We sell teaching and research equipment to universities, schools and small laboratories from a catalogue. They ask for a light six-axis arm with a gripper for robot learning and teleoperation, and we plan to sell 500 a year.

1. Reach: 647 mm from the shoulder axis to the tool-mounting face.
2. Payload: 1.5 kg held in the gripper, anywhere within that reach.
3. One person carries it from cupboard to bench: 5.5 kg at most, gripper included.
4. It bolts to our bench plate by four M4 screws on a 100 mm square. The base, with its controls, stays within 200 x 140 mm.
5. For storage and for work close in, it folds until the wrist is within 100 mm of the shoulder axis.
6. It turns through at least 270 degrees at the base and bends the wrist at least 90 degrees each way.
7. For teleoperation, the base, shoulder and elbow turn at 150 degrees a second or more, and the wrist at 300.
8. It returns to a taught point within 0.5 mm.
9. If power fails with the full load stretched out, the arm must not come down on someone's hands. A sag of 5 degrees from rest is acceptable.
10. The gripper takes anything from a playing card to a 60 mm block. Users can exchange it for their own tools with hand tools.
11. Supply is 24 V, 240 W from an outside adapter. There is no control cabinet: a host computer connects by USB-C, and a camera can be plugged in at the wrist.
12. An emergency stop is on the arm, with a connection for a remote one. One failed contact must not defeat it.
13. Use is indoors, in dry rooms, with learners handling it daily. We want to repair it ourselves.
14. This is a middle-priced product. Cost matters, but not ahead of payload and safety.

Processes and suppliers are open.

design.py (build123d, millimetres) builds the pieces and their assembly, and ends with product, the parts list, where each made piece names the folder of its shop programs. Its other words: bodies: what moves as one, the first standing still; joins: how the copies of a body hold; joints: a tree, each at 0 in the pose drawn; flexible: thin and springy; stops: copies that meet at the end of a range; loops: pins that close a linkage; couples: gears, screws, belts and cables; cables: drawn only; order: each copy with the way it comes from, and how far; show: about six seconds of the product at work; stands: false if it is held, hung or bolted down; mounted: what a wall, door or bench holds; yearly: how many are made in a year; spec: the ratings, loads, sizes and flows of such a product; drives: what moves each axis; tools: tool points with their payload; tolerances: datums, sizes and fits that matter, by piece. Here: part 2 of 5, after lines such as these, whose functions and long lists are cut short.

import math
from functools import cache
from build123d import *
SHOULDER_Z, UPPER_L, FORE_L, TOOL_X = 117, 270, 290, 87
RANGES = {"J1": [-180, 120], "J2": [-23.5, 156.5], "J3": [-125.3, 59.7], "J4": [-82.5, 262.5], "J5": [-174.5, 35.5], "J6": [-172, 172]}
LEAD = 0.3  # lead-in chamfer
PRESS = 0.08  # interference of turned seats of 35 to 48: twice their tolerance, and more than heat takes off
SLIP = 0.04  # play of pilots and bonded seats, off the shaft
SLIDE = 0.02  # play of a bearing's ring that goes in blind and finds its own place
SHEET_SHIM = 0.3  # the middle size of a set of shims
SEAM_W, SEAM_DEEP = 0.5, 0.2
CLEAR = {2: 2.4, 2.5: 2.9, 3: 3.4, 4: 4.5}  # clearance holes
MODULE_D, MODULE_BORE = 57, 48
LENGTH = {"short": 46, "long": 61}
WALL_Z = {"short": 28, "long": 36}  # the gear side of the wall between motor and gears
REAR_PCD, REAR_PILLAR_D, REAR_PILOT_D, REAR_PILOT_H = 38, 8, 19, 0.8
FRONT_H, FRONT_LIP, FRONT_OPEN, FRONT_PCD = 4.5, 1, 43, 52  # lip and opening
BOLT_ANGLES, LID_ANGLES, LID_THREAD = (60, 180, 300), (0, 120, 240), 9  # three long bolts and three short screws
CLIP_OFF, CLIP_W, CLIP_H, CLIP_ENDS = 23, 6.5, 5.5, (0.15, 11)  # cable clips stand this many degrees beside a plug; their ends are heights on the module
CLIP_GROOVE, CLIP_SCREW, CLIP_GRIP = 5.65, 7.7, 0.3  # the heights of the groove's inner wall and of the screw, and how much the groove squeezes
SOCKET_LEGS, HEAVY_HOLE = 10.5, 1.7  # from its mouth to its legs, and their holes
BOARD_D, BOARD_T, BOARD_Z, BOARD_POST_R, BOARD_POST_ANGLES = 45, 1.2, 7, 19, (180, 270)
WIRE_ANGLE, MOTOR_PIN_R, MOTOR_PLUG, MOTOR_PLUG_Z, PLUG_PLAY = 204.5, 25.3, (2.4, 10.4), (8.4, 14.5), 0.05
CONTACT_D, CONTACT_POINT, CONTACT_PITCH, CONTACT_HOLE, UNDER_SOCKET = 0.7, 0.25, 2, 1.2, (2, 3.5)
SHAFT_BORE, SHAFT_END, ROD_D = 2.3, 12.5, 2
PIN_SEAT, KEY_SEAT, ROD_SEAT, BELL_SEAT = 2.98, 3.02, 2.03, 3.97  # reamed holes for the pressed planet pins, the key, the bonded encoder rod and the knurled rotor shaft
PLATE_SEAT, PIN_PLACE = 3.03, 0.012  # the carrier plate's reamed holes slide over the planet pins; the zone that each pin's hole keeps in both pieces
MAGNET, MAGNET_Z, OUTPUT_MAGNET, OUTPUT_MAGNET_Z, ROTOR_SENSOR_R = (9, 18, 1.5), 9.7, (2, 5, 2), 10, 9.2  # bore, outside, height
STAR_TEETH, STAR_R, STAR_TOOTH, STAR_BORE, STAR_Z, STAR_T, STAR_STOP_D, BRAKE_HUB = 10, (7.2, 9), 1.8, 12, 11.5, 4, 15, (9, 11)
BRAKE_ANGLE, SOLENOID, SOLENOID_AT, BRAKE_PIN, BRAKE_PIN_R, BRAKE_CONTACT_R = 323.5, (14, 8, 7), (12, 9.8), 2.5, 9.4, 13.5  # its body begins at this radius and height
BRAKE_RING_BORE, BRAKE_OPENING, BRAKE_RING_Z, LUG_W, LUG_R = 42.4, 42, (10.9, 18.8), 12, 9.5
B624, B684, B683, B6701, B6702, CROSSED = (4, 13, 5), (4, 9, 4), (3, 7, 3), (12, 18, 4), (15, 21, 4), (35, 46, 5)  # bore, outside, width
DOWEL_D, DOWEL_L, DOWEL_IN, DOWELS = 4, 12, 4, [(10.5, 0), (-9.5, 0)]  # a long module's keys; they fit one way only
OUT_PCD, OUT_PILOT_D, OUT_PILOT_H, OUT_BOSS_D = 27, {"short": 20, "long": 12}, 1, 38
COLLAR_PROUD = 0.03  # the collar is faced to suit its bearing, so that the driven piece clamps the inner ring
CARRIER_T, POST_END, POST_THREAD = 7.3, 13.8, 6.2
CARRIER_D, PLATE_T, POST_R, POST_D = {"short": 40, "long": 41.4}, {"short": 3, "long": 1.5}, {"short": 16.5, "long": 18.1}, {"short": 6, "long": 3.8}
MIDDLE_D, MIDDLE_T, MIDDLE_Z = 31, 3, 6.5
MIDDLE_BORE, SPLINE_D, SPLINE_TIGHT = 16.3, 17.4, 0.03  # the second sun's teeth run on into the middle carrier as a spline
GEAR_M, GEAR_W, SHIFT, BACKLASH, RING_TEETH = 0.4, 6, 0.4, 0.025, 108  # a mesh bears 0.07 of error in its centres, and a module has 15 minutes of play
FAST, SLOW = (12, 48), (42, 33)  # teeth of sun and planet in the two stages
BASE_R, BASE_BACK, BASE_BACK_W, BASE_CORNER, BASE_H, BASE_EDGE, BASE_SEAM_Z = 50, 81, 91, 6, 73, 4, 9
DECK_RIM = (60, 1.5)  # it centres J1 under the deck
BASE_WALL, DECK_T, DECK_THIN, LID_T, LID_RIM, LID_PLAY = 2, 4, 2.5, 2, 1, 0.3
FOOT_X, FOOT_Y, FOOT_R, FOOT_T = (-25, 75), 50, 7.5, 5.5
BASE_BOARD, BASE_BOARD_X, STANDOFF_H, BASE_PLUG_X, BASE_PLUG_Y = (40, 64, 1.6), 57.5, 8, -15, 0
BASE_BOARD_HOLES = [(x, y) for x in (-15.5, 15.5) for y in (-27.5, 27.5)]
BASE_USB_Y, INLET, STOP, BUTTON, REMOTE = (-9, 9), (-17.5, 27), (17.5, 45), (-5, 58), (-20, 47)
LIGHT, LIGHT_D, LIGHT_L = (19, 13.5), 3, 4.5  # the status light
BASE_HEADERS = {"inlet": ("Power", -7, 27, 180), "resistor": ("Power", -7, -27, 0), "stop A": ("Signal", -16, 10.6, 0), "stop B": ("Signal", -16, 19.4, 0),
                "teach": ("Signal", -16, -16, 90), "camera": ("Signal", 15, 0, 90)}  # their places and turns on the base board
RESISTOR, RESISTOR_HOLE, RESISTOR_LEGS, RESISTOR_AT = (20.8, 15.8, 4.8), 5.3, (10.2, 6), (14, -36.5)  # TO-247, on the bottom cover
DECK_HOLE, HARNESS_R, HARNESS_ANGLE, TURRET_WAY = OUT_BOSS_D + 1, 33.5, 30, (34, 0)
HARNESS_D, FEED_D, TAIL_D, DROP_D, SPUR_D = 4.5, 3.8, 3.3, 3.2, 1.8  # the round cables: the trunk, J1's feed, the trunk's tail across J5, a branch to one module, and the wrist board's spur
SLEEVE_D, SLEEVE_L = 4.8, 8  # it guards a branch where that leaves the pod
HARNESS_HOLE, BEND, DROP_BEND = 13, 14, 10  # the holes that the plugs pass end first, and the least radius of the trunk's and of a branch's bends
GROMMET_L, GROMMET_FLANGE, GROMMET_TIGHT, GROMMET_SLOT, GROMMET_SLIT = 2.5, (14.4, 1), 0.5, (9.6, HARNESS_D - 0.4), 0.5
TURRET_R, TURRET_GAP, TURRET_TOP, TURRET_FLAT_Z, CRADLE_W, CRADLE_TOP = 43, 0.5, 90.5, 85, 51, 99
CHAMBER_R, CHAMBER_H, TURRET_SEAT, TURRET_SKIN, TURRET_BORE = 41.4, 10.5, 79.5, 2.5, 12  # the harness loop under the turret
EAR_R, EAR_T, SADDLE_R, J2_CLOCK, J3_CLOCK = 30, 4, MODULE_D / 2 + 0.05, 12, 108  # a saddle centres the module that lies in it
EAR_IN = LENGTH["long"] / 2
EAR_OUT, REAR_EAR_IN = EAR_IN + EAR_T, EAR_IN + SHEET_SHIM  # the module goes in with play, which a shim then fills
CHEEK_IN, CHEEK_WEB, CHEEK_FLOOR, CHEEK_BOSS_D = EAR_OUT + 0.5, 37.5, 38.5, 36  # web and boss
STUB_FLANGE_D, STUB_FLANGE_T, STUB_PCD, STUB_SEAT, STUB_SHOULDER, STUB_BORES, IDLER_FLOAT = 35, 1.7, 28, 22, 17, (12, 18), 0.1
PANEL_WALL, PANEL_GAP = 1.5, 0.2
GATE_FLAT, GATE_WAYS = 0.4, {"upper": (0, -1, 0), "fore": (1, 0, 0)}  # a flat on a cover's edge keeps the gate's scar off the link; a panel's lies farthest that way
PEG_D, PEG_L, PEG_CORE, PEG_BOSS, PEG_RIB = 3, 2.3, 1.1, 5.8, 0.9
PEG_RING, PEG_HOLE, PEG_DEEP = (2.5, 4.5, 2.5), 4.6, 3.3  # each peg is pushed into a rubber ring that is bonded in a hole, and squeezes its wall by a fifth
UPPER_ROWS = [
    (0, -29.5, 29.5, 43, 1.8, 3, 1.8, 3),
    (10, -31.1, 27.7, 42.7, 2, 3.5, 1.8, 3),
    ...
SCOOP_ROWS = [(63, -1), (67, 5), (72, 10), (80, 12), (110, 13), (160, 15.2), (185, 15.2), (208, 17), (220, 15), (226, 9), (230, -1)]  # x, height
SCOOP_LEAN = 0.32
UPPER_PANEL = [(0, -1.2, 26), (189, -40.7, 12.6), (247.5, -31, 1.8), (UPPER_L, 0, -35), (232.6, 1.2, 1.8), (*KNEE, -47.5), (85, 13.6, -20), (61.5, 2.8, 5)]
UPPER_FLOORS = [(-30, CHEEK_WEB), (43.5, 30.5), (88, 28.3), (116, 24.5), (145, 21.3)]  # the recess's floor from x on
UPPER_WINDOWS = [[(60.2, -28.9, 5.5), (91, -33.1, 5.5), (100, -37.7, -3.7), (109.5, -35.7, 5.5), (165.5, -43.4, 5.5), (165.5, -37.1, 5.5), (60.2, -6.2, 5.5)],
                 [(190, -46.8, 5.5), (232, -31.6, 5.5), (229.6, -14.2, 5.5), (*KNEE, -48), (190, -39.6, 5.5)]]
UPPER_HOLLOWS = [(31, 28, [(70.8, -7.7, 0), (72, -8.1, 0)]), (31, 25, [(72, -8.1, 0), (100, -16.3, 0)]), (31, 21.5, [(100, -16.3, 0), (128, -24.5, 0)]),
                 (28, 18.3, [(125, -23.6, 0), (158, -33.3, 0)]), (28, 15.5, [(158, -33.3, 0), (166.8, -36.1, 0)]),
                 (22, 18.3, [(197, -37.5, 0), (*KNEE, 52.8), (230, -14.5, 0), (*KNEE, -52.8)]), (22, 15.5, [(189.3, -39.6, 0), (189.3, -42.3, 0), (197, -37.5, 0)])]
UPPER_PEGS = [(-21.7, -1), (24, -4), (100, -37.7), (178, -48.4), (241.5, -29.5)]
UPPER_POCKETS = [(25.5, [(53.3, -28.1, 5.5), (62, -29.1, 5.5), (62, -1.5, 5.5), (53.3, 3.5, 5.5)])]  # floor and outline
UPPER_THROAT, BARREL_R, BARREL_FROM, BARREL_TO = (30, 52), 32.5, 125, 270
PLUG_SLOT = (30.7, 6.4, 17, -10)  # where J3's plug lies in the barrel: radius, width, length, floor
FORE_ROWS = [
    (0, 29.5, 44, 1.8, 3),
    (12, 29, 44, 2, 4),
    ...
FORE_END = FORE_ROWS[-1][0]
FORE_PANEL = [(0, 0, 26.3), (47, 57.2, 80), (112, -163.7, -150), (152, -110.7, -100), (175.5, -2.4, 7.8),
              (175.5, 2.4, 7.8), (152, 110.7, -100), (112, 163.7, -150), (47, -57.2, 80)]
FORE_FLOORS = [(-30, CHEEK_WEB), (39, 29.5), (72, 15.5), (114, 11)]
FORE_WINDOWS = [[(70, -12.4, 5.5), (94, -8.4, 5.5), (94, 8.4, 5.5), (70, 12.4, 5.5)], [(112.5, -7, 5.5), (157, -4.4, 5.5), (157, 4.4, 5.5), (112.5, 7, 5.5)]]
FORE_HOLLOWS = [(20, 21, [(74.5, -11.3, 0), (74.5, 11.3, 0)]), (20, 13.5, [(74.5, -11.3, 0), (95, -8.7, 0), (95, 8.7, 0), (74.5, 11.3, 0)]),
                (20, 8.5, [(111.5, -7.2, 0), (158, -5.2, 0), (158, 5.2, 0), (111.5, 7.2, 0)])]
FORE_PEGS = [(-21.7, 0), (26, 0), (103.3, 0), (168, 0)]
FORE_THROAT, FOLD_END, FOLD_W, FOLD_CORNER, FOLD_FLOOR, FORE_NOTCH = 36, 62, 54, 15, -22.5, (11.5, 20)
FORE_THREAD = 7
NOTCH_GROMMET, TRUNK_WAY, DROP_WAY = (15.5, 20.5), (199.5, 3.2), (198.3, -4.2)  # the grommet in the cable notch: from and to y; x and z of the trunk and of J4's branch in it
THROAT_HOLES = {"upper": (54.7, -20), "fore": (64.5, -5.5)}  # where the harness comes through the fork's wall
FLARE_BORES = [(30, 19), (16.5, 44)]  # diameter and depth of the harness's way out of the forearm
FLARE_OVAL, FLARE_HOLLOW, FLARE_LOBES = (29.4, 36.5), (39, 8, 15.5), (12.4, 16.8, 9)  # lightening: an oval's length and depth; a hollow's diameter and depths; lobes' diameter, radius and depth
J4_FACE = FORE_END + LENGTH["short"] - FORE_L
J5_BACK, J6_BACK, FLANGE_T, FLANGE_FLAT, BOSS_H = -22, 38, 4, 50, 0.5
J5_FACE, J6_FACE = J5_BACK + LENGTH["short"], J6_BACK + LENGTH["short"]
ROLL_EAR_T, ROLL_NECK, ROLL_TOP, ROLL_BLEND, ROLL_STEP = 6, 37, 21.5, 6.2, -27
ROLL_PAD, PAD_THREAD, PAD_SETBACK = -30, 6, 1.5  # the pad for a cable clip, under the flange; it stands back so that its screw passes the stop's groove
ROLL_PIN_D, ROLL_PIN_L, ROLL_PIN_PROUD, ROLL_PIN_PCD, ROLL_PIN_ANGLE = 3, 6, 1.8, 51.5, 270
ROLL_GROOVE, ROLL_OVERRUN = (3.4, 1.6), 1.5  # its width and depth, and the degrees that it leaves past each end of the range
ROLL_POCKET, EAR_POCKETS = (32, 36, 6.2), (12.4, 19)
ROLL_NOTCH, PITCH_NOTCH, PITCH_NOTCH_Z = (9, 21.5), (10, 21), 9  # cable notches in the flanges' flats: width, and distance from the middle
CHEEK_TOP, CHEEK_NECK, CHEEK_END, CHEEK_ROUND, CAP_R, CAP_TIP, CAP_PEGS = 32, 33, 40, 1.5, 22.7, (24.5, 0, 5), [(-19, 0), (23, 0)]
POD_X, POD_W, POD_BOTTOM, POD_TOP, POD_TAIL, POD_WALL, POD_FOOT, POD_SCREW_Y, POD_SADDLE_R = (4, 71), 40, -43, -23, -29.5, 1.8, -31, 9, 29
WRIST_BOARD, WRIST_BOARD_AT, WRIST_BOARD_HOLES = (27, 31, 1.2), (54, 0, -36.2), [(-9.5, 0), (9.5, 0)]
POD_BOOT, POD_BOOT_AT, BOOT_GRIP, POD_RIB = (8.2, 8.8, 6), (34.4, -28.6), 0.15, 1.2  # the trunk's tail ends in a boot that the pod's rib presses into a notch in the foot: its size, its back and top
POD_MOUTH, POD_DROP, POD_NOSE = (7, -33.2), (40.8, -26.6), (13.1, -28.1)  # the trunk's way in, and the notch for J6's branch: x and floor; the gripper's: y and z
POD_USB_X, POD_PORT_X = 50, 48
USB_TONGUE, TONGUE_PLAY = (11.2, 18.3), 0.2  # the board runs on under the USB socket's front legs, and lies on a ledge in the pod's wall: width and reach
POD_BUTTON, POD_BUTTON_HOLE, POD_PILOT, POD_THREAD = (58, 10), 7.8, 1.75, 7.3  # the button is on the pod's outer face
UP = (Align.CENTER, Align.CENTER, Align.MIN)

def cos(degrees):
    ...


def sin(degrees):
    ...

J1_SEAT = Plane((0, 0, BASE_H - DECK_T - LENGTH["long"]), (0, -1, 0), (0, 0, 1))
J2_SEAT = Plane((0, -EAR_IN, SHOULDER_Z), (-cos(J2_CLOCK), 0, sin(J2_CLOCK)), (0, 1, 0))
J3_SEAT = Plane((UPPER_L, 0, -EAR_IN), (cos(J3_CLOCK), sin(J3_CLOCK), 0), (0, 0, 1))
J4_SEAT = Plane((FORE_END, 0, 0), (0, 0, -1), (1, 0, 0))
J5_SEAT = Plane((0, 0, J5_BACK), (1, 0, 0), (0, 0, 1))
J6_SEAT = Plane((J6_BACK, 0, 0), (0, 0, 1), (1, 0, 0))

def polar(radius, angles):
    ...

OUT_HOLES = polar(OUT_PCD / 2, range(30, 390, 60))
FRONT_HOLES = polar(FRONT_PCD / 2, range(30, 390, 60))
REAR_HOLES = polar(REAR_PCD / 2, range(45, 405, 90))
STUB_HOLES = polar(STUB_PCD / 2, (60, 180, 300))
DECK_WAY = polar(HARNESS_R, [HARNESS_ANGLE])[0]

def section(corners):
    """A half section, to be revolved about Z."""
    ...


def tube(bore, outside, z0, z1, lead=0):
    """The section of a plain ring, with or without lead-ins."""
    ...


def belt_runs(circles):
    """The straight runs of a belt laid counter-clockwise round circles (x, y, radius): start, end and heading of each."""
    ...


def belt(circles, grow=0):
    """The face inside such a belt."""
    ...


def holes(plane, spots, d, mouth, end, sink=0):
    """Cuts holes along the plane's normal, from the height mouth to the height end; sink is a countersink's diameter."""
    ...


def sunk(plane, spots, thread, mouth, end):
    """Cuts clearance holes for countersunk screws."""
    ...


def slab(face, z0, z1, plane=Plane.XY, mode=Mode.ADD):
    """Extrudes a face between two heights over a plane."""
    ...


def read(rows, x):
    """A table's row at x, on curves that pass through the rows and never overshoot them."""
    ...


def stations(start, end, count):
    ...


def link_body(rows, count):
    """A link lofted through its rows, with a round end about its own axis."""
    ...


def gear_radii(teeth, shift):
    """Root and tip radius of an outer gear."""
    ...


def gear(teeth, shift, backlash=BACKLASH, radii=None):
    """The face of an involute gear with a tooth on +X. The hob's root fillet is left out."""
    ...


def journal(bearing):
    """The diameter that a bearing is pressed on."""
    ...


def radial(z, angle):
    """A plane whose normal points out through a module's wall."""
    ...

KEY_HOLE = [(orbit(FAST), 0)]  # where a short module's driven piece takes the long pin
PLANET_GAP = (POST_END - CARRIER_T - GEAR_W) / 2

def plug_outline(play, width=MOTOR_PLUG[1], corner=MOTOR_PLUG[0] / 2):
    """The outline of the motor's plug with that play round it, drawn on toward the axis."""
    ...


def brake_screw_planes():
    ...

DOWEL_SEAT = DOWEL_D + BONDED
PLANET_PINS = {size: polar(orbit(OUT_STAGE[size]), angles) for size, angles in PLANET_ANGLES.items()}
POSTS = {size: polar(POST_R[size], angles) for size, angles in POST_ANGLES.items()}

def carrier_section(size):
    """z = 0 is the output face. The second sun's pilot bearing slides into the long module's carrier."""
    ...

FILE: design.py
def carrier(size):
    with BuildPart() as hub:
        revolve(section(carrier_section(size)), Axis.Z)
        with BuildSketch(Plane.XY.offset(-CARRIER_T)):
            Circle(CARRIER_D[size])
            with Locations(POSTS[size]):
                Circle(POST_D[size] / 2, mode=Mode.SUBTRACT)
        extrude(amount=-POST_END, mode=Mode.SUBTRACT)
        holes(Plane.XY, OUT_HOLES, 3, 0, -CARRIER_T)
        holes(Plane.XY, PLANET_PINS[size], PIN_SEAT, -CARRIER_T, 0)
        holes(Plane.XY, POSTS[size], 2, -POST_END, POST_THREAD - POST_END)
        if size == "long":
            holes(Plane.XY, DOWELS, DOWEL_SEAT, 0, -DOWEL_IN - 0.2)
    return hub.part


def make_short_carrier():
    return carrier("short")


def make_long_carrier():
    return carrier("long")


COLLAR_SECTION = tube(journal(CROSSED) - PRESS, OUT_BOSS_D, -FRONT_LIP, COLLAR_PROUD)


def make_bearing_collar():
    """Lies between the output bearing's inner ring and the driven piece."""
    with BuildPart() as collar:
        revolve(section(COLLAR_SECTION), Axis.Z)
    return collar.part


def carrier_plate_section(size):
    return tube(B6701[1] + SLIDE if size == "short" else 20, CARRIER_D[size] + 0.2, -PLATE_T[size], 0, LEAD)


def carrier_plate(size):
    with BuildPart() as plate:
        revolve(section(carrier_plate_section(size)), Axis.Z)
        holes(Plane.XY, PLANET_PINS[size], PLATE_SEAT, 0, -PLATE_T[size])
        sunk(Plane.XY, POSTS[size], 2, -PLATE_T[size], 0)
    return plate.part


def make_short_carrier_plate():
    return carrier_plate("short")


def make_long_carrier_plate():
    return carrier_plate("long")


MIDDLE_SECTION = tube(MIDDLE_BORE, MIDDLE_D, 0, MIDDLE_T, LEAD)
SPLINE = (SLOW[0], SHIFT, BACKLASH + SPLINE_TIGHT, (MIDDLE_BORE / 2 - 0.05, SPLINE_D / 2))


def make_middle_carrier():
    with BuildPart() as disc:
        revolve(section(MIDDLE_SECTION), Axis.Z)
        slab(gear(*SPLINE), 0, MIDDLE_T, mode=Mode.SUBTRACT)
        holes(Plane.XY, PLANET_PINS["short"], PIN_SEAT, MIDDLE_T, 0)
    return disc.part


SUN2_TOP = LENGTH["long"] - CARRIER_T - PLANET_GAP - WALL_Z["long"] - MIDDLE_Z
SUN2_TIP, SUN2_HOLLOW, SUN2_SPIGOT = gear_radii(SLOW[0], SHIFT)[1], (11, 8.5), SPLINE_D + SPLINE_TIGHT
SECOND_SUN_SECTION = [(SHAFT_BORE / 2, SUN2_HOLLOW[1]), (SUN2_HOLLOW[0] / 2, SUN2_HOLLOW[1], 1), (SUN2_HOLLOW[0] / 2, 0), (SUN2_SPIGOT / 2, 0, LEAD), (SUN2_SPIGOT / 2, MIDDLE_T),
                      (SUN2_TIP, MIDDLE_T), (SUN2_TIP, SUN2_TOP), (2.8, SUN2_TOP), (2.8, SUN2_TOP + PLANET_GAP), (journal(B684) / 2, SUN2_TOP + PLANET_GAP),
                      (journal(B684) / 2, SUN2_TOP + PLANET_GAP + B684[2], LEAD), (SHAFT_BORE / 2, SUN2_TOP + PLANET_GAP + B684[2])]


def make_second_sun():
    """Where its teeth enter the middle carrier, their tips are turned down to leave a shoulder."""
    with BuildPart() as sun:
        revolve(section([(r + 0.1 * (r == SUN2_TIP), *rest) for r, *rest in SECOND_SUN_SECTION]), Axis.Z)
        slab(gear(SLOW[0], SHIFT), 0, SECOND_SUN_SECTION[-1][1], mode=Mode.INTERSECT)
    return sun.part


SOLENOID_TOP, BRAKE_AXIS_Z = SOLENOID_AT[1] + SOLENOID[2], SOLENOID_AT[1] + SOLENOID[2] / 2
BRAKE_RING_SECTION = [(LUG_R, BRAKE_RING_Z[0]), ((MODULE_BORE - SLIP) / 2, BRAKE_RING_Z[0], LEAD), ((MODULE_BORE - SLIP) / 2, BRAKE_RING_Z[1], LEAD), (BRAKE_RING_BORE / 2, BRAKE_RING_Z[1]),
                      (BRAKE_RING_BORE / 2, SOLENOID_TOP), (LUG_R, SOLENOID_TOP)]
BRAKE_PIN_AXIS = radial(BRAKE_AXIS_Z, BRAKE_ANGLE)


def solenoid_outline(play):
    with BuildSketch() as outline:
        with Locations(Rot(Z=BRAKE_ANGLE) * Pos(SOLENOID_AT[0], 0)):
            RectangleRounded(SOLENOID[0], SOLENOID[1] + play, 1.6, align=(Align.MIN, Align.CENTER))
    return outline.sketch


def make_brake_ring():
    """Its lug holds the solenoid, and guides the pin right beside the star."""
    with BuildPart() as ring:
        revolve(section(BRAKE_RING_SECTION), Axis.Z)
        with BuildSketch(Plane.XY.offset(BRAKE_RING_Z[0])) as opening:
            Circle(BRAKE_OPENING / 2)
            Rectangle(MODULE_D, LUG_W, rotation=BRAKE_ANGLE, align=(Align.MIN, Align.CENTER), mode=Mode.SUBTRACT)
            fillet([v for v in opening.vertices() if v.center().length > LUG_R and abs(Vector(v).dot(Vector(cos(BRAKE_ANGLE), sin(BRAKE_ANGLE)))) > LUG_R], 3.2)
        extrude(amount=SOLENOID_TOP - BRAKE_RING_Z[0], mode=Mode.SUBTRACT)
        slab(solenoid_outline(0.1), BRAKE_RING_Z[0], SOLENOID_TOP, mode=Mode.SUBTRACT)
        holes(BRAKE_PIN_AXIS, [(0, 0)], BRAKE_PIN, SOLENOID_AT[0], LUG_R - 1)
        for plane in brake_screw_planes():
            holes(plane, [(0, 0)], 2, MODULE_BORE / 2, BRAKE_OPENING / 2 - 0.5)
    return ring.part


BRAKE_HUB_SECTION = tube(*BRAKE_HUB, MAGNET_Z + MAGNET[2], STAR_Z + STAR_T, 0.15)


def make_brake_hub():
    """The hard, ground face that the star's tolerance ring slips on. It is pressed on the bell, where it holds 8 N m."""
    with BuildPart() as hub:
        revolve(section(BRAKE_HUB_SECTION), Axis.Z)
    return hub.part


def star_outline():
    with BuildSketch() as outline:
        for k in range(STAR_TEETH):
            Rectangle(STAR_R[1], STAR_TOOTH, rotation=360 * k / STAR_TEETH, align=(Align.MIN, Align.CENTER))
        Circle(STAR_R[1], mode=Mode.INTERSECT)
        Circle(STAR_R[0])
    return outline.sketch


def make_brake_disc():
    with BuildPart() as star:
        slab(star_outline(), 0, STAR_T)
        holes(Plane.XY, [(0, 0)], STAR_BORE, STAR_T, 0)
    return star.part


def contact_row(radius, angle, count):
    """Pins side by side, across a radius."""
    return [tuple((Rot(Z=angle) * Pos(radius, CONTACT_PITCH * (k - (count - 1) / 2))).position)[:2] for k in range(count)]


MOTOR_CONTACTS, BRAKE_CONTACTS = contact_row(MOTOR_PIN_R, WIRE_ANGLE, 5), contact_row(BRAKE_CONTACT_R, BRAKE_ANGLE, 2)


def driver_outline():
    with BuildSketch() as outline:
        Circle(BOARD_D / 2)
        add(plug_outline(0))  # a tab under the motor's plug
        fillet([v for v in outline.vertices() if v.center().length < BOARD_D / 2 + 0.1], 1)
    return outline.sketch


def make_driver_board():
    with BuildPart() as board:
        slab(driver_outline(), 0, BOARD_T)
        holes(Plane.XY, polar(BOARD_POST_R, BOARD_POST_ANGLES), 2.2, BOARD_T, 0)
        holes(Plane.XY, MOTOR_CONTACTS + BRAKE_CONTACTS, CONTACT_HOLE, BOARD_T, 0)
    return board.part


# ================================================================ base and turret
BASE_OUTLINE = [(0, 0, BASE_R), *[(BASE_BACK - BASE_CORNER, side * (BASE_BACK_W / 2 - BASE_CORNER), BASE_CORNER) for side in (-1, 1)]]
ROOM_CORNER = 17
BASE_ROOM = [(0, 0, BASE_R - BASE_WALL), *[(BASE_BACK - BASE_WALL - ROOM_CORNER, side * (BASE_BACK_W / 2 - BASE_WALL - ROOM_CORNER + 0.5), ROOM_CORNER) for side in (-1, 1)]]
LID_SCREWS = [(BASE_BACK - 5, side * (BASE_BACK_W / 2 - 5)) for side in (-1, 1)]
LID_POSTS = polar(REAR_PCD / 2, (135, 225))  # on J1's back
BOARD_POSTS = [(BASE_BOARD_X + x, y) for x, y in BASE_BOARD_HOLES]
FEET = [(x, side * FOOT_Y) for x in FOOT_X for side in (-1, 1)]
BASE_PORTS = Plane((BASE_BACK, 0, 0), (0, 1, 0), (1, 0, 0))
BASE_BOARD_Z, J1_FACE = LID_T + STANDOFF_H, BASE_H - DECK_T
USB_W, USB_H, USB_L = 9, 3.2, 7.3  # USB-C socket


def make_base():
    with BuildPart() as base:
        slab(belt(BASE_OUTLINE), 0, BASE_H)
        fillet(base.edges().group_by(Axis.Z)[-1], BASE_EDGE)
        slab(belt(BASE_OUTLINE, 1) - belt(BASE_OUTLINE, -SEAM_DEEP), BASE_SEAM_Z - SEAM_W, BASE_SEAM_Z, mode=Mode.SUBTRACT)
        for x, y in FEET:
            slab(belt([(x, y, FOOT_R), (x + (3 if x < 0 else -5), y * 0.7, FOOT_R + 2)]), 0, FOOT_T)
        holes(Plane.XY, FEET, CLEAR[4], FOOT_T, 0)  # four M4 on a 100 mm square
        slab(belt(BASE_ROOM), 0, BASE_H - DECK_T, mode=Mode.SUBTRACT)
        slab(belt(BASE_ROOM, -1.5) - Face(Wire.make_circle(DECK_RIM[0] / 2)), 0, BASE_H - DECK_THIN, mode=Mode.SUBTRACT)
        revolve(section([(SADDLE_R, J1_FACE), (SADDLE_R, J1_FACE - DECK_RIM[1]), (DECK_RIM[0] / 2, J1_FACE - DECK_RIM[1]), (DECK_RIM[0] / 2, J1_FACE)]), Axis.Z)
        slab(belt(BASE_OUTLINE, -LID_RIM), 0, LID_T, mode=Mode.SUBTRACT)
        holes(Plane.XY, LID_SCREWS, 2.5, LID_T, LID_T + LID_THREAD)
        holes(Plane.XY, [(0, 0)], DECK_HOLE, BASE_H, BASE_H - DECK_T, DECK_HOLE + 1)
        holes(Plane.XY, [DECK_WAY], HARNESS_HOLE, BASE_H, J1_FACE - DECK_RIM[1])
        sunk(J1_SEAT, FRONT_HOLES, 3, LENGTH["long"] + DECK_T, LENGTH["long"])
        with BuildSketch(BASE_PORTS):
            with Locations([(y, BASE_BOARD_Z + BASE_BOARD[2] + USB_H / 2) for y in BASE_USB_Y]):
                SlotOverall(13.5, 7)  # room for a USB-C plug's body
            for spot, d in ((INLET, 16.2), (STOP, 16.2), (BUTTON, 16.2), (REMOTE, 10.2), (LIGHT, LIGHT_D)):
                with Locations(spot):
                    Circle(d / 2)
        extrude(amount=-BASE_WALL, mode=Mode.SUBTRACT)
    return base.part


def make_bottom_cover():
    with BuildPart() as cover:
        slab(belt(BASE_OUTLINE, -LID_RIM - LID_PLAY), 0, LID_T)
        sunk(Plane.XY, LID_SCREWS, 2.5, 0, LID_T)
        sunk(Plane.XY, [*LID_POSTS, *BOARD_POSTS, RESISTOR_AT], 3, 0, LID_T)
    return cover.part


def make_base_board():
    with BuildPart() as board:
        Box(*BASE_BOARD, align=UP)
        holes(Plane.XY, BASE_BOARD_HOLES, 3.2, BASE_BOARD[2], 0)
        holes(Plane.XY, [(BASE_PLUG_X + SOCKET_LEGS, BASE_PLUG_Y - y) for y, _, _ in CONTACTS[:2]], HEAVY_HOLE, BASE_BOARD[2], 0)
        for kind, x, y, turn in BASE_HEADERS.values():
            if kind == "Power":
                holes(Plane.XY.shift_origin((x, y)).rotated((0, 0, turn)), header_pins(kind), HEAVY_HOLE, BASE_BOARD[2], 0)
    return board.part


def grommet_opening():
    """The slot that grips the harness and lets it pass aslant, and the slit by which the grommet goes over it."""
    with BuildSketch() as opening:
        SlotOverall(*GROMMET_SLOT)
        Rectangle(GROMMET_SLIT, HARNESS_HOLE, align=(Align.CENTER, Align.MIN))
    return opening.sketch

def make_grommet():
    """Guards the harness in a wall, and holds it at the end of a joint's loop. z = 0 is the flange's seat."""
    body, (flange, high) = (HARNESS_HOLE + GROMMET_TIGHT) / 2, GROMMET_FLANGE
    with BuildPart() as grommet:
        revolve(section([(0, -GROMMET_L), (body, -GROMMET_L, 0.5), (body, 0), (flange / 2, 0), (flange / 2, high, LEAD), (0, high)]), Axis.Z)
        slab(grommet_opening(), -GROMMET_L, high, mode=Mode.SUBTRACT)
    return grommet.part


def module_ears(seat):
    """Cuts the holes that take a long module between two ears: its front and output in one, its back and the idler bearing in the other."""
    front = LENGTH["long"]
    holes(seat, [(0, 0)], DECK_HOLE, front + EAR_T, front, DECK_HOLE + 1)
    sunk(seat, FRONT_HOLES, 3, front + EAR_T, front)
    holes(seat, [(0, 0)], B6702[1] + SLIDE, -EAR_T, 0, B6702[1] + 2 * LEAD)
    sunk(seat, REAR_HOLES, 3, -EAR_T, 0)


LONG_PILOT_R = (OUT_PILOT_D["long"] - SLIP) / 2
TURRET_SECTION = [(0, J1_FACE - OUT_PILOT_H + 0.2), (LONG_PILOT_R, J1_FACE - OUT_PILOT_H + 0.2, LEAD), (LONG_PILOT_R, J1_FACE), (OUT_BOSS_D / 2, J1_FACE),
                  (OUT_BOSS_D / 2, BASE_H + CHAMBER_H), (CHAMBER_R, BASE_H + CHAMBER_H),
                  (CHAMBER_R, BASE_H + TURRET_GAP), (TURRET_R, BASE_H + TURRET_GAP), (TURRET_R, TURRET_TOP), (0, TURRET_TOP)]
TURRET_SIDE = Plane((0, 0, 0), (1, 0, 0), (0, -1, 0))
ZERO_MARK = (0.6, 0.3, 76.5, 82.5)  # width, depth, from, to


def make_turret():
    with BuildPart() as turret:
        revolve(section(TURRET_SECTION), Axis.Z)
        with BuildSketch(TURRET_SIDE) as cradle:
            with Locations((0, TURRET_TOP - 2)):
                Rectangle(2 * TURRET_R, 2, align=(Align.CENTER, Align.MIN))
                Rectangle(CRADLE_W, CRADLE_TOP - TURRET_TOP + 2, align=(Align.CENTER, Align.MIN))
            fillet([v for v in cradle.vertices() if abs(abs(v.X) - CRADLE_W / 2) + abs(v.Y - TURRET_TOP) < 0.01], 3.2)
        extrude(amount=EAR_OUT, both=True)
        Cylinder(TURRET_R, 2 * SHOULDER_Z, align=UP, mode=Mode.INTERSECT)
        with Locations([(0, side * (EAR_OUT + TURRET_R / 2), TURRET_FLAT_Z) for side in (-1, 1)]):
            Box(2 * TURRET_R, TURRET_R, TURRET_R, align=UP, mode=Mode.SUBTRACT)
        holes(J2_SEAT, [(0, 0)], 2 * SADDLE_R, -SHEET_SHIM, LENGTH["long"])
        with BuildSketch(mode=Mode.PRIVATE) as ear:
            with Locations((0, SHOULDER_Z)):
                Circle(EAR_R)
                Rectangle(CRADLE_W, SHOULDER_Z - TURRET_TOP, align=(Align.CENTER, Align.MAX))
        for inner, outer in ((-EAR_IN, -EAR_OUT), (REAR_EAR_IN, EAR_OUT)):
            slab(ear.sketch, inner, outer, TURRET_SIDE)
        with BuildSketch(TURRET_SIDE.offset(REAR_EAR_IN)):  # the lug that the zeroing fixture bears on
            with Locations((0.5 - EAR_R, SHOULDER_Z - 6.5)):
                RectangleRounded(5, 5, 0.8)
        extrude(amount=EAR_OUT - REAR_EAR_IN)
        module_ears(J2_SEAT)
        holes(Plane.XY, OUT_HOLES, 6, CRADLE_TOP, TURRET_SEAT)
        holes(Plane.XY, OUT_HOLES, CLEAR[3], TURRET_SEAT, J1_FACE)
        holes(Plane.XY, DOWELS, DOWEL_SEAT, J1_FACE, CRADLE_TOP, DOWEL_D + 2 * LEAD)
        holes(Plane.XY, [TURRET_WAY], HARNESS_HOLE, TURRET_TOP + 1, BASE_H + 2)
        with BuildSketch(Plane.XY.offset(BASE_H + CHAMBER_H)) as pockets:  # lightening
            Circle(CHAMBER_R)
            Rectangle(2 * TURRET_R, 2 * EAR_IN, mode=Mode.INTERSECT)
            Rectangle(OUT_BOSS_D + 1, 2 * CHAMBER_R, mode=Mode.SUBTRACT)
            fillet(pockets.vertices(), 3.2)
        extrude(amount=TURRET_TOP - BASE_H - CHAMBER_H - TURRET_SKIN, mode=Mode.SUBTRACT)
        holes(Plane.XY, [(0, 0)], TURRET_BORE, CRADLE_TOP, J1_FACE + 2)
        width, deep, low, high = ZERO_MARK
        with BuildSketch(Plane.XY.offset(low)):
            for side in (-1, 1):
                Polygon(*[(side * x, side * y) for x, y in ((0, deep - TURRET_R), (-width, -deep - TURRET_R), (width, -deep - TURRET_R))], align=None)
        extrude(amount=high - low, mode=Mode.SUBTRACT)
    return turret.part


def make_ear_shim():
    """Picked from a set, and slid in between a long module's back and its ear once the front screws are tight."""
    with BuildPart() as shim:
        revolve(section(tube(STUB_SEAT, MODULE_D - 1, -SHEET_SHIM, 0)), Axis.Z)
        holes(Plane.XY, REAR_HOLES, CLEAR[4], 0, -SHEET_SHIM)
    return shim.part


# ================================================================ upper arm and forearm
FORE_SECTIONS = [(x, -h, h, w, edge_h, edge_w, edge_h, edge_w) for x, h, w, edge_h, edge_w in FORE_ROWS]
LINKS = {"upper": (UPPER_ROWS, UPPER_PANEL, UPPER_FLOORS, UPPER_WINDOWS, UPPER_PEGS), "fore": (FORE_SECTIONS, FORE_PANEL, FORE_FLOORS, FORE_WINDOWS, FORE_PEGS)}
HOLLOWS = {"upper": UPPER_HOLLOWS, "fore": FORE_HOLLOWS}
DRIVEN_SIDE = {"upper": -1, "fore": 1}  # the cheek that the module's output turns
LINK_TOP = Plane((0, 0, 0), (1, 0, 0), (0, 1, 0))
FAR = 80  # beyond every link's sides
THROATS = {link: Plane((x, y, 0), (0, 0, 1), (1, 0, 0)) for link, (x, y) in THROAT_HOLES.items()}
THROAT_WALL, LOBE_SPOTS = 4, polar(FLARE_LOBES[1], (0, 180, 270))


def floor_at(link, x):
    return [z for start, z in LINKS[link][2] if start <= x][-1]


def recess(link, start, corner=3.2):
    """A panel's outline from x = start on, with corners that a cutter can leave."""
    circles = LINKS[link][1]
    if start < 0:
        return belt(circles)
    ends = []
    for k, (a, b, way) in enumerate(belt_runs(circles)):
        if min(a.X, b.X) < start + corner < max(a.X, b.X):
            ends.append((k, (start + corner, a.Y + (start + corner - a.X) * sin(way) / cos(way) + corner / cos(way), corner)))
    (first, low), (last, high) = ends
    return belt([low, *circles[first + 1:last + 1], high])


def hollow_link(link):
    """Cuts what both links have: the panels' recesses and peg holes, the windows, the harness's hole, and the two cheeks' holes."""
    _, _, floors, windows, pegs = LINKS[link]
    for side in (-1, 1):
        for start, z in floors:
            slab(recess(link, start), side * z, side * FAR, mode=Mode.SUBTRACT)
        for z, outline in UPPER_POCKETS if link == "upper" else ():
            slab(belt(outline), side * z, side * FAR, mode=Mode.SUBTRACT)
        slab(Face(Wire.make_circle(CHEEK_BOSS_D / 2)), side * CHEEK_WEB, side * CHEEK_FLOOR)
        for x, y in pegs:
            z = floor_at(link, x)
            holes(Plane.XY, [(x, y)], PEG_HOLE, side * z, side * (z - PEG_DEEP))
    for window in windows:
        slab(belt(window), -FAR, FAR, mode=Mode.SUBTRACT)
    for cutter, half, path in HOLLOWS[link]:
        slab(belt(path, cutter / 2), -half, half, mode=Mode.SUBTRACT)
    holes(THROATS[link], [(0, 0)], HARNESS_HOLE, -THROAT_WALL, 0.5)
    side = DRIVEN_SIDE[link]
    sunk(Plane.XY, OUT_HOLES, 3, side * CHEEK_FLOOR, side * CHEEK_IN)
    holes(Plane.XY, DOWELS, DOWEL_SEAT, side * CHEEK_FLOOR, side * CHEEK_IN, DOWEL_D + 2 * LEAD)
    holes(Plane.XY, [(0, 0)], STUB_SEAT, -side * CHEEK_FLOOR, -side * CHEEK_IN, STUB_SEAT + 2 * LEAD)
    holes(Plane.XY, STUB_HOLES, 2.5, -side * CHEEK_FLOOR, -side * CHEEK_IN)


def scoop(side):
    """The body that chamfers one inner edge of the upper arm."""
    wires = []
    for x in stations(SCOOP_ROWS[0][0], SCOOP_ROWS[-1][0], 140):
        (high,), (_, top, w, *_) = read(SCOOP_ROWS, x), read(UPPER_ROWS, x)
        low, inner = top - high - 4, w - SCOOP_LEAN * (high + 4)
        wires.append(Wire.make_polygon([(x, low, side * (w + 4 * SCOOP_LEAN)), (x, top + 4, side * inner), (x, top + 4, side * (w + 4 * SCOOP_LEAN))]))
    return Solid.make_loft(wires)


@cache
def make_upper_arm():
    with BuildPart() as arm:
        add(link_body(UPPER_ROWS, 89))
        add([scoop(-1), scoop(1)], mode=Mode.SUBTRACT)
        with Locations((UPPER_L, 0)):  # the barrel that J3 lies in
            Cylinder(BARREL_R, 2 * EAR_OUT)
        with BuildSketch():
            with Locations((UPPER_L, 0)):
                Polygon((0, 0), *polar(FAR, (BARREL_TO, 0, 60, BARREL_FROM)), align=None)
        extrude(amount=EAR_OUT, both=True, mode=Mode.SUBTRACT)
        holes(J3_SEAT, [(0, 0)], 2 * SADDLE_R, -SHEET_SHIM, LENGTH["long"])
        for inner, outer in ((-REAR_EAR_IN, -EAR_OUT), (EAR_IN, EAR_OUT)):
            slab(Pos(UPPER_L, 0) * Face(Wire.make_circle(EAR_R)), inner, outer)
        with BuildSketch(LINK_TOP):  # the fork
            with Locations((UPPER_THROAT[0], 0)):
                Ellipse(UPPER_THROAT[1] - UPPER_THROAT[0], CHEEK_IN)
                Rectangle(FAR, 2 * CHEEK_IN, align=(Align.MAX, Align.CENTER))
        extrude(amount=FAR, both=True, mode=Mode.SUBTRACT)
        hollow_link("upper")
        module_ears(J3_SEAT)
        radius, width, length, floor = PLUG_SLOT
        with BuildSketch(J3_SEAT.offset(-EAR_T)):
            with Locations((0, radius)):
                SlotOverall(length + width / 2, width)
        extrude(amount=EAR_OUT + floor, mode=Mode.SUBTRACT)
    return arm.part


@cache
def make_forearm():
    with BuildPart() as arm:
        add(link_body(FORE_SECTIONS, 84))
        with BuildSketch(LINK_TOP):  # the fork
            with Locations((FORE_THROAT, 0)):
                RectangleRounded(FAR, 2 * CHEEK_IN, 5.2, align=(Align.MAX, Align.CENTER))
        extrude(amount=FAR, both=True, mode=Mode.SUBTRACT)
        with BuildSketch(LINK_TOP.offset(FOLD_FLOOR)):  # room for the upper arm when the elbow folds
            with Locations((FOLD_END, 0)):
                RectangleRounded(FOLD_END, FOLD_W, FOLD_CORNER, align=(Align.MAX, Align.CENTER))
        extrude(amount=FAR, mode=Mode.SUBTRACT)
        with BuildSketch(LINK_TOP):  # the cable notch
            with Locations((FORE_END, 0)):
                RectangleRounded(2 * FORE_NOTCH[0], FORE_NOTCH[1], 5.2)
        extrude(amount=FAR, mode=Mode.SUBTRACT)
        hollow_link("fore")
        for d, deep in FLARE_BORES:
            holes(J4_SEAT, [(0, 0)], d, 0, -deep)
        with BuildSketch(J4_SEAT):
            SlotOverall(FLARE_OVAL[0], FLARE_BORES[1][0], rotation=90)
        extrude(amount=-FLARE_OVAL[1], mode=Mode.SUBTRACT)
        holes(J4_SEAT, [(0, 0)], FLARE_HOLLOW[0], -FLARE_HOLLOW[1], -FLARE_HOLLOW[2])
        holes(J4_SEAT, LOBE_SPOTS, FLARE_LOBES[0], 0, -FLARE_LOBES[2])
        holes(J4_SEAT, REAR_HOLES, 3, 0, -FORE_THREAD)
    return arm.part


def make_notch_grommet():
    """Is bonded in the forearm's cable notch, and holds the trunk at the start of its arch. Both cables go in by slits, which J4's cover then shuts. z = 0 is its inner face."""
    (long, wide), tight = FORE_NOTCH, GROMMET_TIGHT / 2
    with BuildPart() as grommet:
        with BuildSketch():
            with Locations((FORE_END, 0)):
                RectangleRounded(2 * long + tight, wide + tight, 5.2)
                with Locations((tight / 2, 0)):
                    Rectangle(2 * long, 2 * wide, align=(Align.MIN, Align.CENTER), mode=Mode.SUBTRACT)
            for (x, z), d in ((TRUNK_WAY, HARNESS_D), (DROP_WAY, DROP_D)):
                with Locations((x, -z)):
                    Circle((d - CLIP_GRIP) / 2, mode=Mode.SUBTRACT)
                    Rectangle(long, GROMMET_SLIT, align=(Align.MIN, Align.CENTER), mode=Mode.SUBTRACT)
        extrude(amount=NOTCH_GROMMET[1] - NOTCH_GROMMET[0])
    return grommet.part


def under_side(link, side, drop):
    """All that lies within a link's side, less drop."""
    rows = LINKS[link][0]
    curve = [(x, 0, side * (read(rows, x)[2] - drop)) for x in stations(0, rows[-1][0], 45)]
    first, last = Vector(curve[0]), Vector(curve[-1])
    corners = [last, last + Vector(FAR, 0, 0), (last.X + FAR, 0, -side * FAR), (-FAR, 0, -side * FAR), (-FAR, 0, first.Z), first]
    outline = Wire([Edge.make_spline(curve), *[Edge.make_line(a, b) for a, b in zip(corners, corners[1:])]])
    return Solid.extrude(Pos(0, -2 * FAR, 0) * Face(outline), (0, 4 * FAR, 0))


def peg(high):
    """A hollow peg that hangs from a cover this high over the link. It tapers to its tip, so that the mould lets it go; its four ribs stand on the link."""
    with BuildPart() as post:
        with BuildSketch():
            Rectangle(2 * PEG_BOSS, PEG_RIB)
            Rectangle(PEG_RIB, 2 * PEG_BOSS)
        extrude(amount=high, taper=-0.5)
        revolve(section([(PEG_CORE / 2 + 0.2, 0), (PEG_BOSS / 2, 0), (PEG_BOSS / 2 + high / 50, high), (PEG_CORE / 2 + 0.2, high)]), Axis.Z, mode=Mode.INTERSECT)
        revolve(section([(PEG_CORE / 2, -PEG_L), (PEG_D / 2 - PEG_L / 80, -PEG_L, LEAD), (PEG_D / 2 + high / 80, high), (PEG_CORE / 2 - 0.1, high)]), Axis.Z)
    return post.part


def pegs(spots, side, top):
    """Adds a cover's pegs. spots: x, y and the height that each stands on."""
    add([Pos(x, y, side * z) * Rot(X=90 - 90 * side) * peg(top(x) - z) for x, y, z in spots])


def gate_flat(link):
    """The plane of the flat on a panel's edge."""
    outward = Vector(GATE_WAYS[link])
    farthest = max((Vector(x, y) + outward * r for x, y, r in LINKS[link][1] if r > 0), key=outward.dot)
    return Plane(farthest - outward * (PANEL_GAP + GATE_FLAT), (0, 0, 1), outward)


def panel_outline(link):
    return split(belt(LINKS[link][1], -PANEL_GAP), gate_flat(link), Keep.BOTTOM, mode=Mode.PRIVATE).face()


def panel(link, side):
    rows, _, _, _, spots = LINKS[link]
    with BuildPart() as cover:
        slab(panel_outline(link), 0, side * FAR)
        add(under_side(link, side, PANEL_WALL), mode=Mode.SUBTRACT)
        pegs([(x, y, floor_at(link, x)) for x, y in spots], side, lambda x: read(rows, x)[2] + PANEL_WALL)
        add(under_side(link, side, 0), mode=Mode.INTERSECT)
    return cover.part


def make_left_upper_panel():
    return panel("upper", 1)


def make_right_upper_panel():
    with BuildPart() as cover:
        add(mirror(panel("upper", 1), Plane.XY, mode=Mode.PRIVATE))
    return cover.part


def make_forearm_panel():
    return panel("fore", 1)


DISC_T, DISC_BORE = CHEEK_IN - EAR_IN, 9
DISC_SECTION = [(DISC_BORE / 2, 0.2 - OUT_PILOT_H), (LONG_PILOT_R, 0.2 - OUT_PILOT_H, LEAD), (LONG_PILOT_R, 0), (OUT_BOSS_D / 2, 0), (OUT_BOSS_D / 2, DISC_T, 0.5), (DISC_BORE / 2, DISC_T)]


def make_drive_disc():
    """Reaches from a module's output through the ear to the driven cheek. Two dowels run through all three and carry the torque."""
    with BuildPart() as disc:
        revolve(section(DISC_SECTION), Axis.Z)
        holes(Plane.XY, OUT_HOLES, CLEAR[3], DISC_T, 0)
        holes(Plane.XY, DOWELS, DOWEL_SEAT, DISC_T, 0, DOWEL_D + 2 * LEAD)
    return disc.part


IDLER_Z, STUB_TOP = EAR_IN + IDLER_FLOAT, CHEEK_FLOOR + STUB_FLANGE_T
STUB_SECTION = [(STUB_BORES[0] / 2, IDLER_Z), (journal(B6702) / 2, IDLER_Z, LEAD), (journal(B6702) / 2, IDLER_Z + B6702[2]), (STUB_SHOULDER / 2, IDLER_Z + B6702[2]), (STUB_SHOULDER / 2, CHEEK_IN),
                ((STUB_SEAT - SLIP) / 2, CHEEK_IN, LEAD), ((STUB_SEAT - SLIP) / 2, CHEEK_FLOOR), (STUB_FLANGE_D / 2, CHEEK_FLOOR), (STUB_FLANGE_D / 2, STUB_TOP, LEAD),
                (STUB_BORES[1] / 2, STUB_TOP, LEAD), (STUB_BORES[1] / 2, CHEEK_IN + 1.5), (STUB_BORES[0] / 2, CHEEK_IN + 1.5)]


def make_idler_stub():
    with BuildPart() as stub:
        revolve(section(STUB_SECTION), Axis.Z)
        sunk(Plane.XY, STUB_HOLES, 2.5, STUB_TOP, CHEEK_FLOOR)
    return stub.part


# ================================================================ wrist
ALONG = Plane((0, 0, 0), (0, 1, 0), (1, 0, 0))  # across the forearm or the tool; heights over it are x


def flange(notch=None, heights=()):
    """A module's round, with flats that let the wrist bend to 105 degrees, and cable notches in them."""
    with BuildSketch() as face:
        Circle(MODULE_D / 2)
        Rectangle(FLANGE_FLAT, 2 * MODULE_D, mode=Mode.INTERSECT)
        for height in heights:
            with Locations([(side * (notch[1] + MODULE_D / 2), height) for side in (-1, 1)]):
                SlotOverall(MODULE_D, notch[0], mode=Mode.SUBTRACT)
    return face.sketch


def output_boss(plane, face, top):
    """Adds the boss and pilot that sit on a module's output, whose face lies at that height."""
    pilot = (OUT_PILOT_D["short"] - SLIP) / 2
    corners = [(0, face - OUT_PILOT_H + 0.2), (pilot, face - OUT_PILOT_H + 0.2, LEAD), (pilot, face), (OUT_BOSS_D / 2, face), (OUT_BOSS_D / 2, top), (0, top)]
    add(plane * Solid.revolve(section(corners), 360, Axis.Z))


def rear_pilot(seat):
    """Adds the pilot that enters a module's back."""
    add(seat * Solid.revolve(section(tube(0, REAR_PILOT_D - SLIP, -1, REAR_PILOT_H - 0.2, LEAD)), 360, Axis.Z))


ROLL_FRONT = J4_FACE + BOSS_H + FLANGE_T
PAD_SAG = MODULE_D / 2 - math.sqrt(MODULE_D ** 2 - FLANGE_T ** 2) / 2  # a clip's hollow seat stands this far over the pad
PAD_SEAT = Plane((ROLL_FRONT - FLANGE_T / 2 + PAD_SETBACK, CLIP_GROOVE - HARNESS_D / 2, ROLL_PAD), (0, -1, 0), (0, 0, -1))  # its clip holds the trunk in the middle


def roll_groove():
    """The way of J4's stop pin in the roll bracket, seen on the module's front."""
    width, radius, (low, high) = ROLL_GROOVE[0], ROLL_PIN_PCD / 2, RANGES["J4"]
    past = ROLL_OVERRUN - math.degrees((width - ROLL_PIN_D) / 2 / radius)
    with BuildSketch() as outline:
        SlotArc(CenterArc((0, 0), radius, ROLL_PIN_ANGLE - high - past, high - low + 2 * past), width)
    return outline.sketch


def make_roll_bracket():
    with BuildPart() as bracket:
        with BuildSketch(Plane.XY.offset(J5_BACK - ROLL_EAR_T)) as saddle:
            with Locations((J4_FACE + BOSS_H, 0)):
                Rectangle(FLANGE_T, MODULE_D, align=(Align.MIN, Align.CENTER))
                Rectangle(-J4_FACE - 10, ROLL_NECK, align=(Align.MIN, Align.CENTER))
            fillet([v for v in saddle.vertices() if abs(v.X - ROLL_FRONT) + abs(abs(v.Y) - ROLL_NECK / 2) < 0.01], ROLL_BLEND)
        extrude(amount=ROLL_TOP - J5_BACK + ROLL_EAR_T)
        holes(J5_SEAT, [(0, 0)], 2 * SADDLE_R, 0, MODULE_D)
        with Locations((ROLL_STEP + 3.5, 0, J5_BACK)):  # a land on the saddle's horns
            Box(MODULE_D, MODULE_D, MODULE_D, align=(Align.MIN, Align.CENTER, Align.MIN), mode=Mode.SUBTRACT)
        slab(Face(Wire.make_circle(MODULE_D / 2)), J5_BACK - ROLL_EAR_T, J5_BACK)
        slab(square(2 * MODULE_D, 1) - flange(ROLL_NOTCH, [0]), J4_FACE, ROLL_STEP, ALONG, Mode.SUBTRACT)
        slab(flange(ROLL_NOTCH, [0]), J4_FACE + BOSS_H, ROLL_FRONT, ALONG)
        with Locations((ROLL_FRONT - FLANGE_T, PAD_SEAT.origin.Y - sum(CLIP_ENDS) / 2)):  # the pad, and its root behind the flange
            for x, length, z in ((PAD_SETBACK, FLANGE_T, ROLL_PAD), (0, ROLL_STEP - ROLL_FRONT + FLANGE_T, J5_BACK - ROLL_EAR_T)):
                with Locations((x, 0, z)):
                    Box(length, CLIP_ENDS[1] - CLIP_ENDS[0], FLANGE_T, align=(Align.MIN, Align.CENTER, Align.MIN))
        holes(PAD_SEAT, [(CLIP_SCREW, 0)], 2, 0, -PAD_THREAD)
        output_boss(ALONG, J4_FACE, ROLL_FRONT)
        slab(roll_groove(), 0, BOSS_H + ROLL_GROOVE[1], J4_SEAT.offset(J4_FACE - FORE_END), Mode.SUBTRACT)
        with BuildSketch(ALONG.offset(ROLL_FRONT)):
            RectangleRounded(*ROLL_POCKET)
        extrude(amount=-ROLL_FRONT, mode=Mode.SUBTRACT)
        holes(ALONG, KEY_HOLE, KEY_SEAT, J4_FACE, ROLL_FRONT)
        holes(ALONG, OUT_HOLES, CLEAR[3], ROLL_FRONT, J4_FACE)
        holes(ALONG, [(0, 0)], 16, J4_FACE - OUT_PILOT_H, ROLL_STEP + 3.5)
        sunk(J5_SEAT, REAR_HOLES, 3, -ROLL_EAR_T, 0)
        holes(J5_SEAT, [(0, 0)], 28, 0, 1.5 - ROLL_EAR_T)
        holes(J5_SEAT, polar(EAR_POCKETS[1], (0, 90, 270)), EAR_POCKETS[0], 0, 1.5 - ROLL_EAR_T)
    return bracket.part


CAP_OUTLINE = [(0, 0, CAP_R), CAP_TIP]
CAP_FLOOR = CHEEK_TOP - PANEL_WALL - 1.3
POD_SCREWS = [(J6_BACK - FLANGE_T / 2 - 1, side * POD_SCREW_Y) for side in (-1, 1)]


def make_pitch_bracket():
    with BuildPart() as bracket:
        with BuildSketch(Plane.XY.offset(J5_FACE + BOSS_H)) as cheek:
            Circle(MODULE_D / 2)
            Rectangle(CHEEK_END, CHEEK_NECK, align=(Align.MIN, Align.CENTER))
            fillet([v for v in cheek.vertices() if 0 < v.X < MODULE_D / 2 and abs(v.Y) > 1], 12)
        extrude(amount=CHEEK_TOP - J5_FACE - BOSS_H)
        fillet(bracket.edges().group_by(Axis.Z)[-1].filter_by(lambda e: e.center().X < CHEEK_END - 1), CHEEK_ROUND)
        with Locations((J6_BACK, 0, MODULE_D / 2 + 0.5)):  # the cheek's lip lies over J6
            Box(CHEEK_END, MODULE_D, MODULE_D, align=(Align.MIN, Align.CENTER, Align.MAX), mode=Mode.SUBTRACT)
        slab(flange(PITCH_NOTCH, [-PITCH_NOTCH_Z, PITCH_NOTCH_Z]), J6_BACK - FLANGE_T, J6_BACK, ALONG)
        with Locations((J6_BACK, 0, POD_FOOT)):  # the foot that carries the pod
            Box(FLANGE_T + 2, 2 * POD_SCREW_Y + 7, POD_THREAD + 0.4, align=(Align.MAX, Align.CENTER, Align.MIN))
        with Locations((J6_BACK, 0, POD_BOOT_AT[1])):  # the notch for the harness's boot
            Box(POD_BOOT[0], POD_BOOT[1] - 2 * BOOT_GRIP, POD_BOOT[2], align=(Align.MAX, Align.CENTER, Align.MAX), mode=Mode.SUBTRACT)
        with Locations((J6_BACK, 0, CHEEK_TOP - CHEEK_ROUND)):  # a step where the flange meets the cheek
            Box(FLANGE_T + 2, CHEEK_NECK, CHEEK_TOP - CHEEK_ROUND - J5_FACE + OUT_PILOT_H, align=(Align.MAX, Align.CENTER, Align.MAX))
        output_boss(Plane.XY, J5_FACE, J5_FACE + 2 * BOSS_H)
        rear_pilot(J6_SEAT)
        slab(belt(CAP_OUTLINE, PANEL_GAP), CAP_FLOOR, CHEEK_TOP, mode=Mode.SUBTRACT)
        sunk(Plane.XY, OUT_HOLES, 3, CAP_FLOOR, J5_FACE)
        holes(Plane.XY, [(0, 0)], 16, CAP_FLOOR, J5_FACE - OUT_PILOT_H)
        holes(J6_SEAT, [(0, 0)], 15, REAR_PILOT_H, -FLANGE_T)
        holes(Plane.XY, KEY_HOLE, KEY_SEAT, CAP_FLOOR, J5_FACE)
        holes(Plane.XY, CAP_PEGS, PEG_HOLE, CAP_FLOOR, CAP_FLOOR - PEG_DEEP)
        sunk(J6_SEAT, REAR_HOLES, 3, -FLANGE_T, 0)
        holes(Plane.XY, POD_SCREWS, 2.5, POD_FOOT, POD_FOOT + POD_THREAD)
    return bracket.part


def make_wrist_cap():
    with BuildPart() as cap:
        slab(belt(CAP_OUTLINE), CHEEK_TOP - PANEL_WALL, CHEEK_TOP)
        split(bisect_by=Plane.XZ.offset(CAP_R - GATE_FLAT), keep=Keep.BOTTOM)  # the gate's flat
        pegs([(x, y, CAP_FLOOR) for x, y in CAP_PEGS], 1, lambda x: CHEEK_TOP - PANEL_WALL / 2)
    return cap.part


POD_DRAFT, POD_SEAT = 1.5, POD_FOOT - 2.2
POD_PORT_Z = WRIST_BOARD_AT[2] + WRIST_BOARD[2]
POD_PORTS = [(1, POD_USB_X, USB_W + 0.6, USB_H + 0.6), (-1, POD_PORT_X, 14, 4.6)]  # side, x, width, height

def pod_body(wall):
    """The pod's outside, or the room that is left within walls of that thickness."""
    lean = math.tan(math.radians(POD_DRAFT))
    with BuildPart() as body:
        with BuildSketch(Plane.XZ) as side:
            Polygon((POD_X[0] + wall, -15), (POD_X[0] + 0.6 + wall, POD_TAIL - 5 + wall * 0.8), (30 + wall * 0.2, POD_BOTTOM + wall), (POD_X[1] - 0.8 - wall, POD_BOTTOM + wall),
                    (POD_X[1] - wall, -15), align=None)
            fillet(side.vertices().sort_by(Axis.X)[-2], 7 - wall)
            fillet([v for v in side.vertices() if 25 < v.X < 35], 25 - wall)
        extrude(amount=POD_W, both=True)
        with BuildSketch(Plane.YZ):
            Polygon(*[(s * (POD_W / 2 - wall + lean * (z - POD_TOP)), z) for s, z in ((-1, -10), (-1, POD_BOTTOM - 1), (1, POD_BOTTOM - 1), (1, -10))], align=None)
        extrude(amount=2 * POD_X[1], mode=Mode.INTERSECT)
        fillet([edge for edge in body.edges() if abs(edge.center().Y) > POD_W / 4 and edge.center().Z < -16], 0.8 if wall else 1.5)
    return body.part


def pod_room():
    """The pod's inside, with the channel down which the board's tongue comes to its ledge."""
    with BuildPart() as room:
        add(pod_body(POD_WALL))
        with BuildSketch(Plane.XY.offset(WRIST_BOARD_AT[2])):
            with Locations((POD_USB_X, USB_TONGUE[1] + TONGUE_PLAY)):
                Rectangle(USB_TONGUE[0] + 2 * TONGUE_PLAY, 2 * POD_WALL, align=(Align.CENTER, Align.MAX))
        extrude(amount=POD_TOP - WRIST_BOARD_AT[2] + 1, taper=-1)
    return room.part


def rim_notch(middle, floor, width):
    """A notch with a round floor and drafted sides."""
    return belt([(middle, floor + width / 2, width / 2), (middle, 0, width / 2 + 1)])


def over_pod():
    """All that lies over the pod's rim: the roll bracket's ear, J6, and the harness in its notches."""
    with BuildPart() as room:
        with BuildSketch(Plane.XZ):
            Polygon((-FAR, POD_MOUTH[1]), POD_MOUTH, (POD_MOUTH[0] + 2, POD_TAIL), (J6_BACK - 6, POD_TAIL), (J6_BACK - 4.5, POD_TOP), (2 * FAR, POD_TOP), (2 * FAR, FAR), (-FAR, FAR), align=None)
        extrude(amount=FAR, both=True)
        slab(Face(Wire.make_circle(POD_SADDLE_R)), J6_BACK - 10, 2 * FAR, ALONG)
        slab(rim_notch(POD_DROP[0], POD_DROP[1], DROP_D + 0.4), POD_W / 4, FAR, Plane.XZ)
        slab(rim_notch(POD_NOSE[0], POD_NOSE[1] - SLEEVE_D / 2 + BOOT_GRIP, SLEEVE_D - 2 * BOOT_GRIP), POD_X[1] - 8, 2 * FAR, ALONG)
    return room.part


def pod_posts():
    """What stands in the pod: hollow posts for its two screws, the rib between them, and two posts for the board."""
    with BuildPart() as posts:
        with Locations([(x, y, POD_BOTTOM + 0.5) for x, y in POD_SCREWS]):
            Cone(4.4, 4.1, POD_FOOT - POD_BOTTOM - 0.5, align=UP)
        with BuildSketch(Plane.XY.offset(POD_BOOT_AT[1] - POD_BOOT[2] + BOOT_GRIP)):
            with Locations((POD_SCREWS[0][0], 0)):
                Rectangle(POD_RIB, 2 * POD_SCREW_Y)
        extrude(amount=POD_BOTTOM + 0.5 - POD_BOOT_AT[1] + POD_BOOT[2] - BOOT_GRIP, taper=-1)
        with Locations([(WRIST_BOARD_AT[0] + x, y, POD_BOTTOM + 0.5) for x, y in WRIST_BOARD_HOLES]):
            Cone(2.4, 2.3, WRIST_BOARD_AT[2] - POD_BOTTOM - 0.5, align=UP)
        holes(Plane.XY, [(WRIST_BOARD_AT[0] + x, y) for x, y in WRIST_BOARD_HOLES], POD_PILOT, WRIST_BOARD_AT[2], POD_BOTTOM + 0.9)
    return posts.part


def pod_wells():
    """The screw wells and the button's hole, which open to the pod's outside."""
    well = Solid.revolve(section([(0, POD_BOTTOM - 1), (2.8, POD_BOTTOM - 1), (2.55, POD_SEAT), (CLEAR[2.5] / 2, POD_SEAT), (CLEAR[2.5] / 2, POD_FOOT), (0, POD_FOOT)]), 360, Axis.Z)
    hole = Solid.revolve(section([(0, POD_BOTTOM - 1), (POD_BUTTON_HOLE / 2 + 0.2, POD_BOTTOM - 1), (POD_BUTTON_HOLE / 2, POD_BOTTOM + POD_WALL), (0, POD_BOTTOM + POD_WALL)]), 360, Axis.Z)
    return [*[Pos(x, y) * well for x, y in POD_SCREWS], Pos(*POD_BUTTON) * hole]


def pod_port(side, x, width, height, reach=POD_W / 2 + 1):
    """A socket's opening in one side wall."""
    with BuildPart() as port:
        with BuildSketch(Plane((x, side * (POD_W / 2 - POD_WALL - 0.8), POD_PORT_Z + height / 2 - 0.3), (1, 0, 0), (0, side, 0))):
            RectangleRounded(width, height, 1.6 if side > 0 else 0.5)
        extrude(amount=reach - POD_W / 2 + POD_WALL + 0.8, taper=-1)
    return port.part
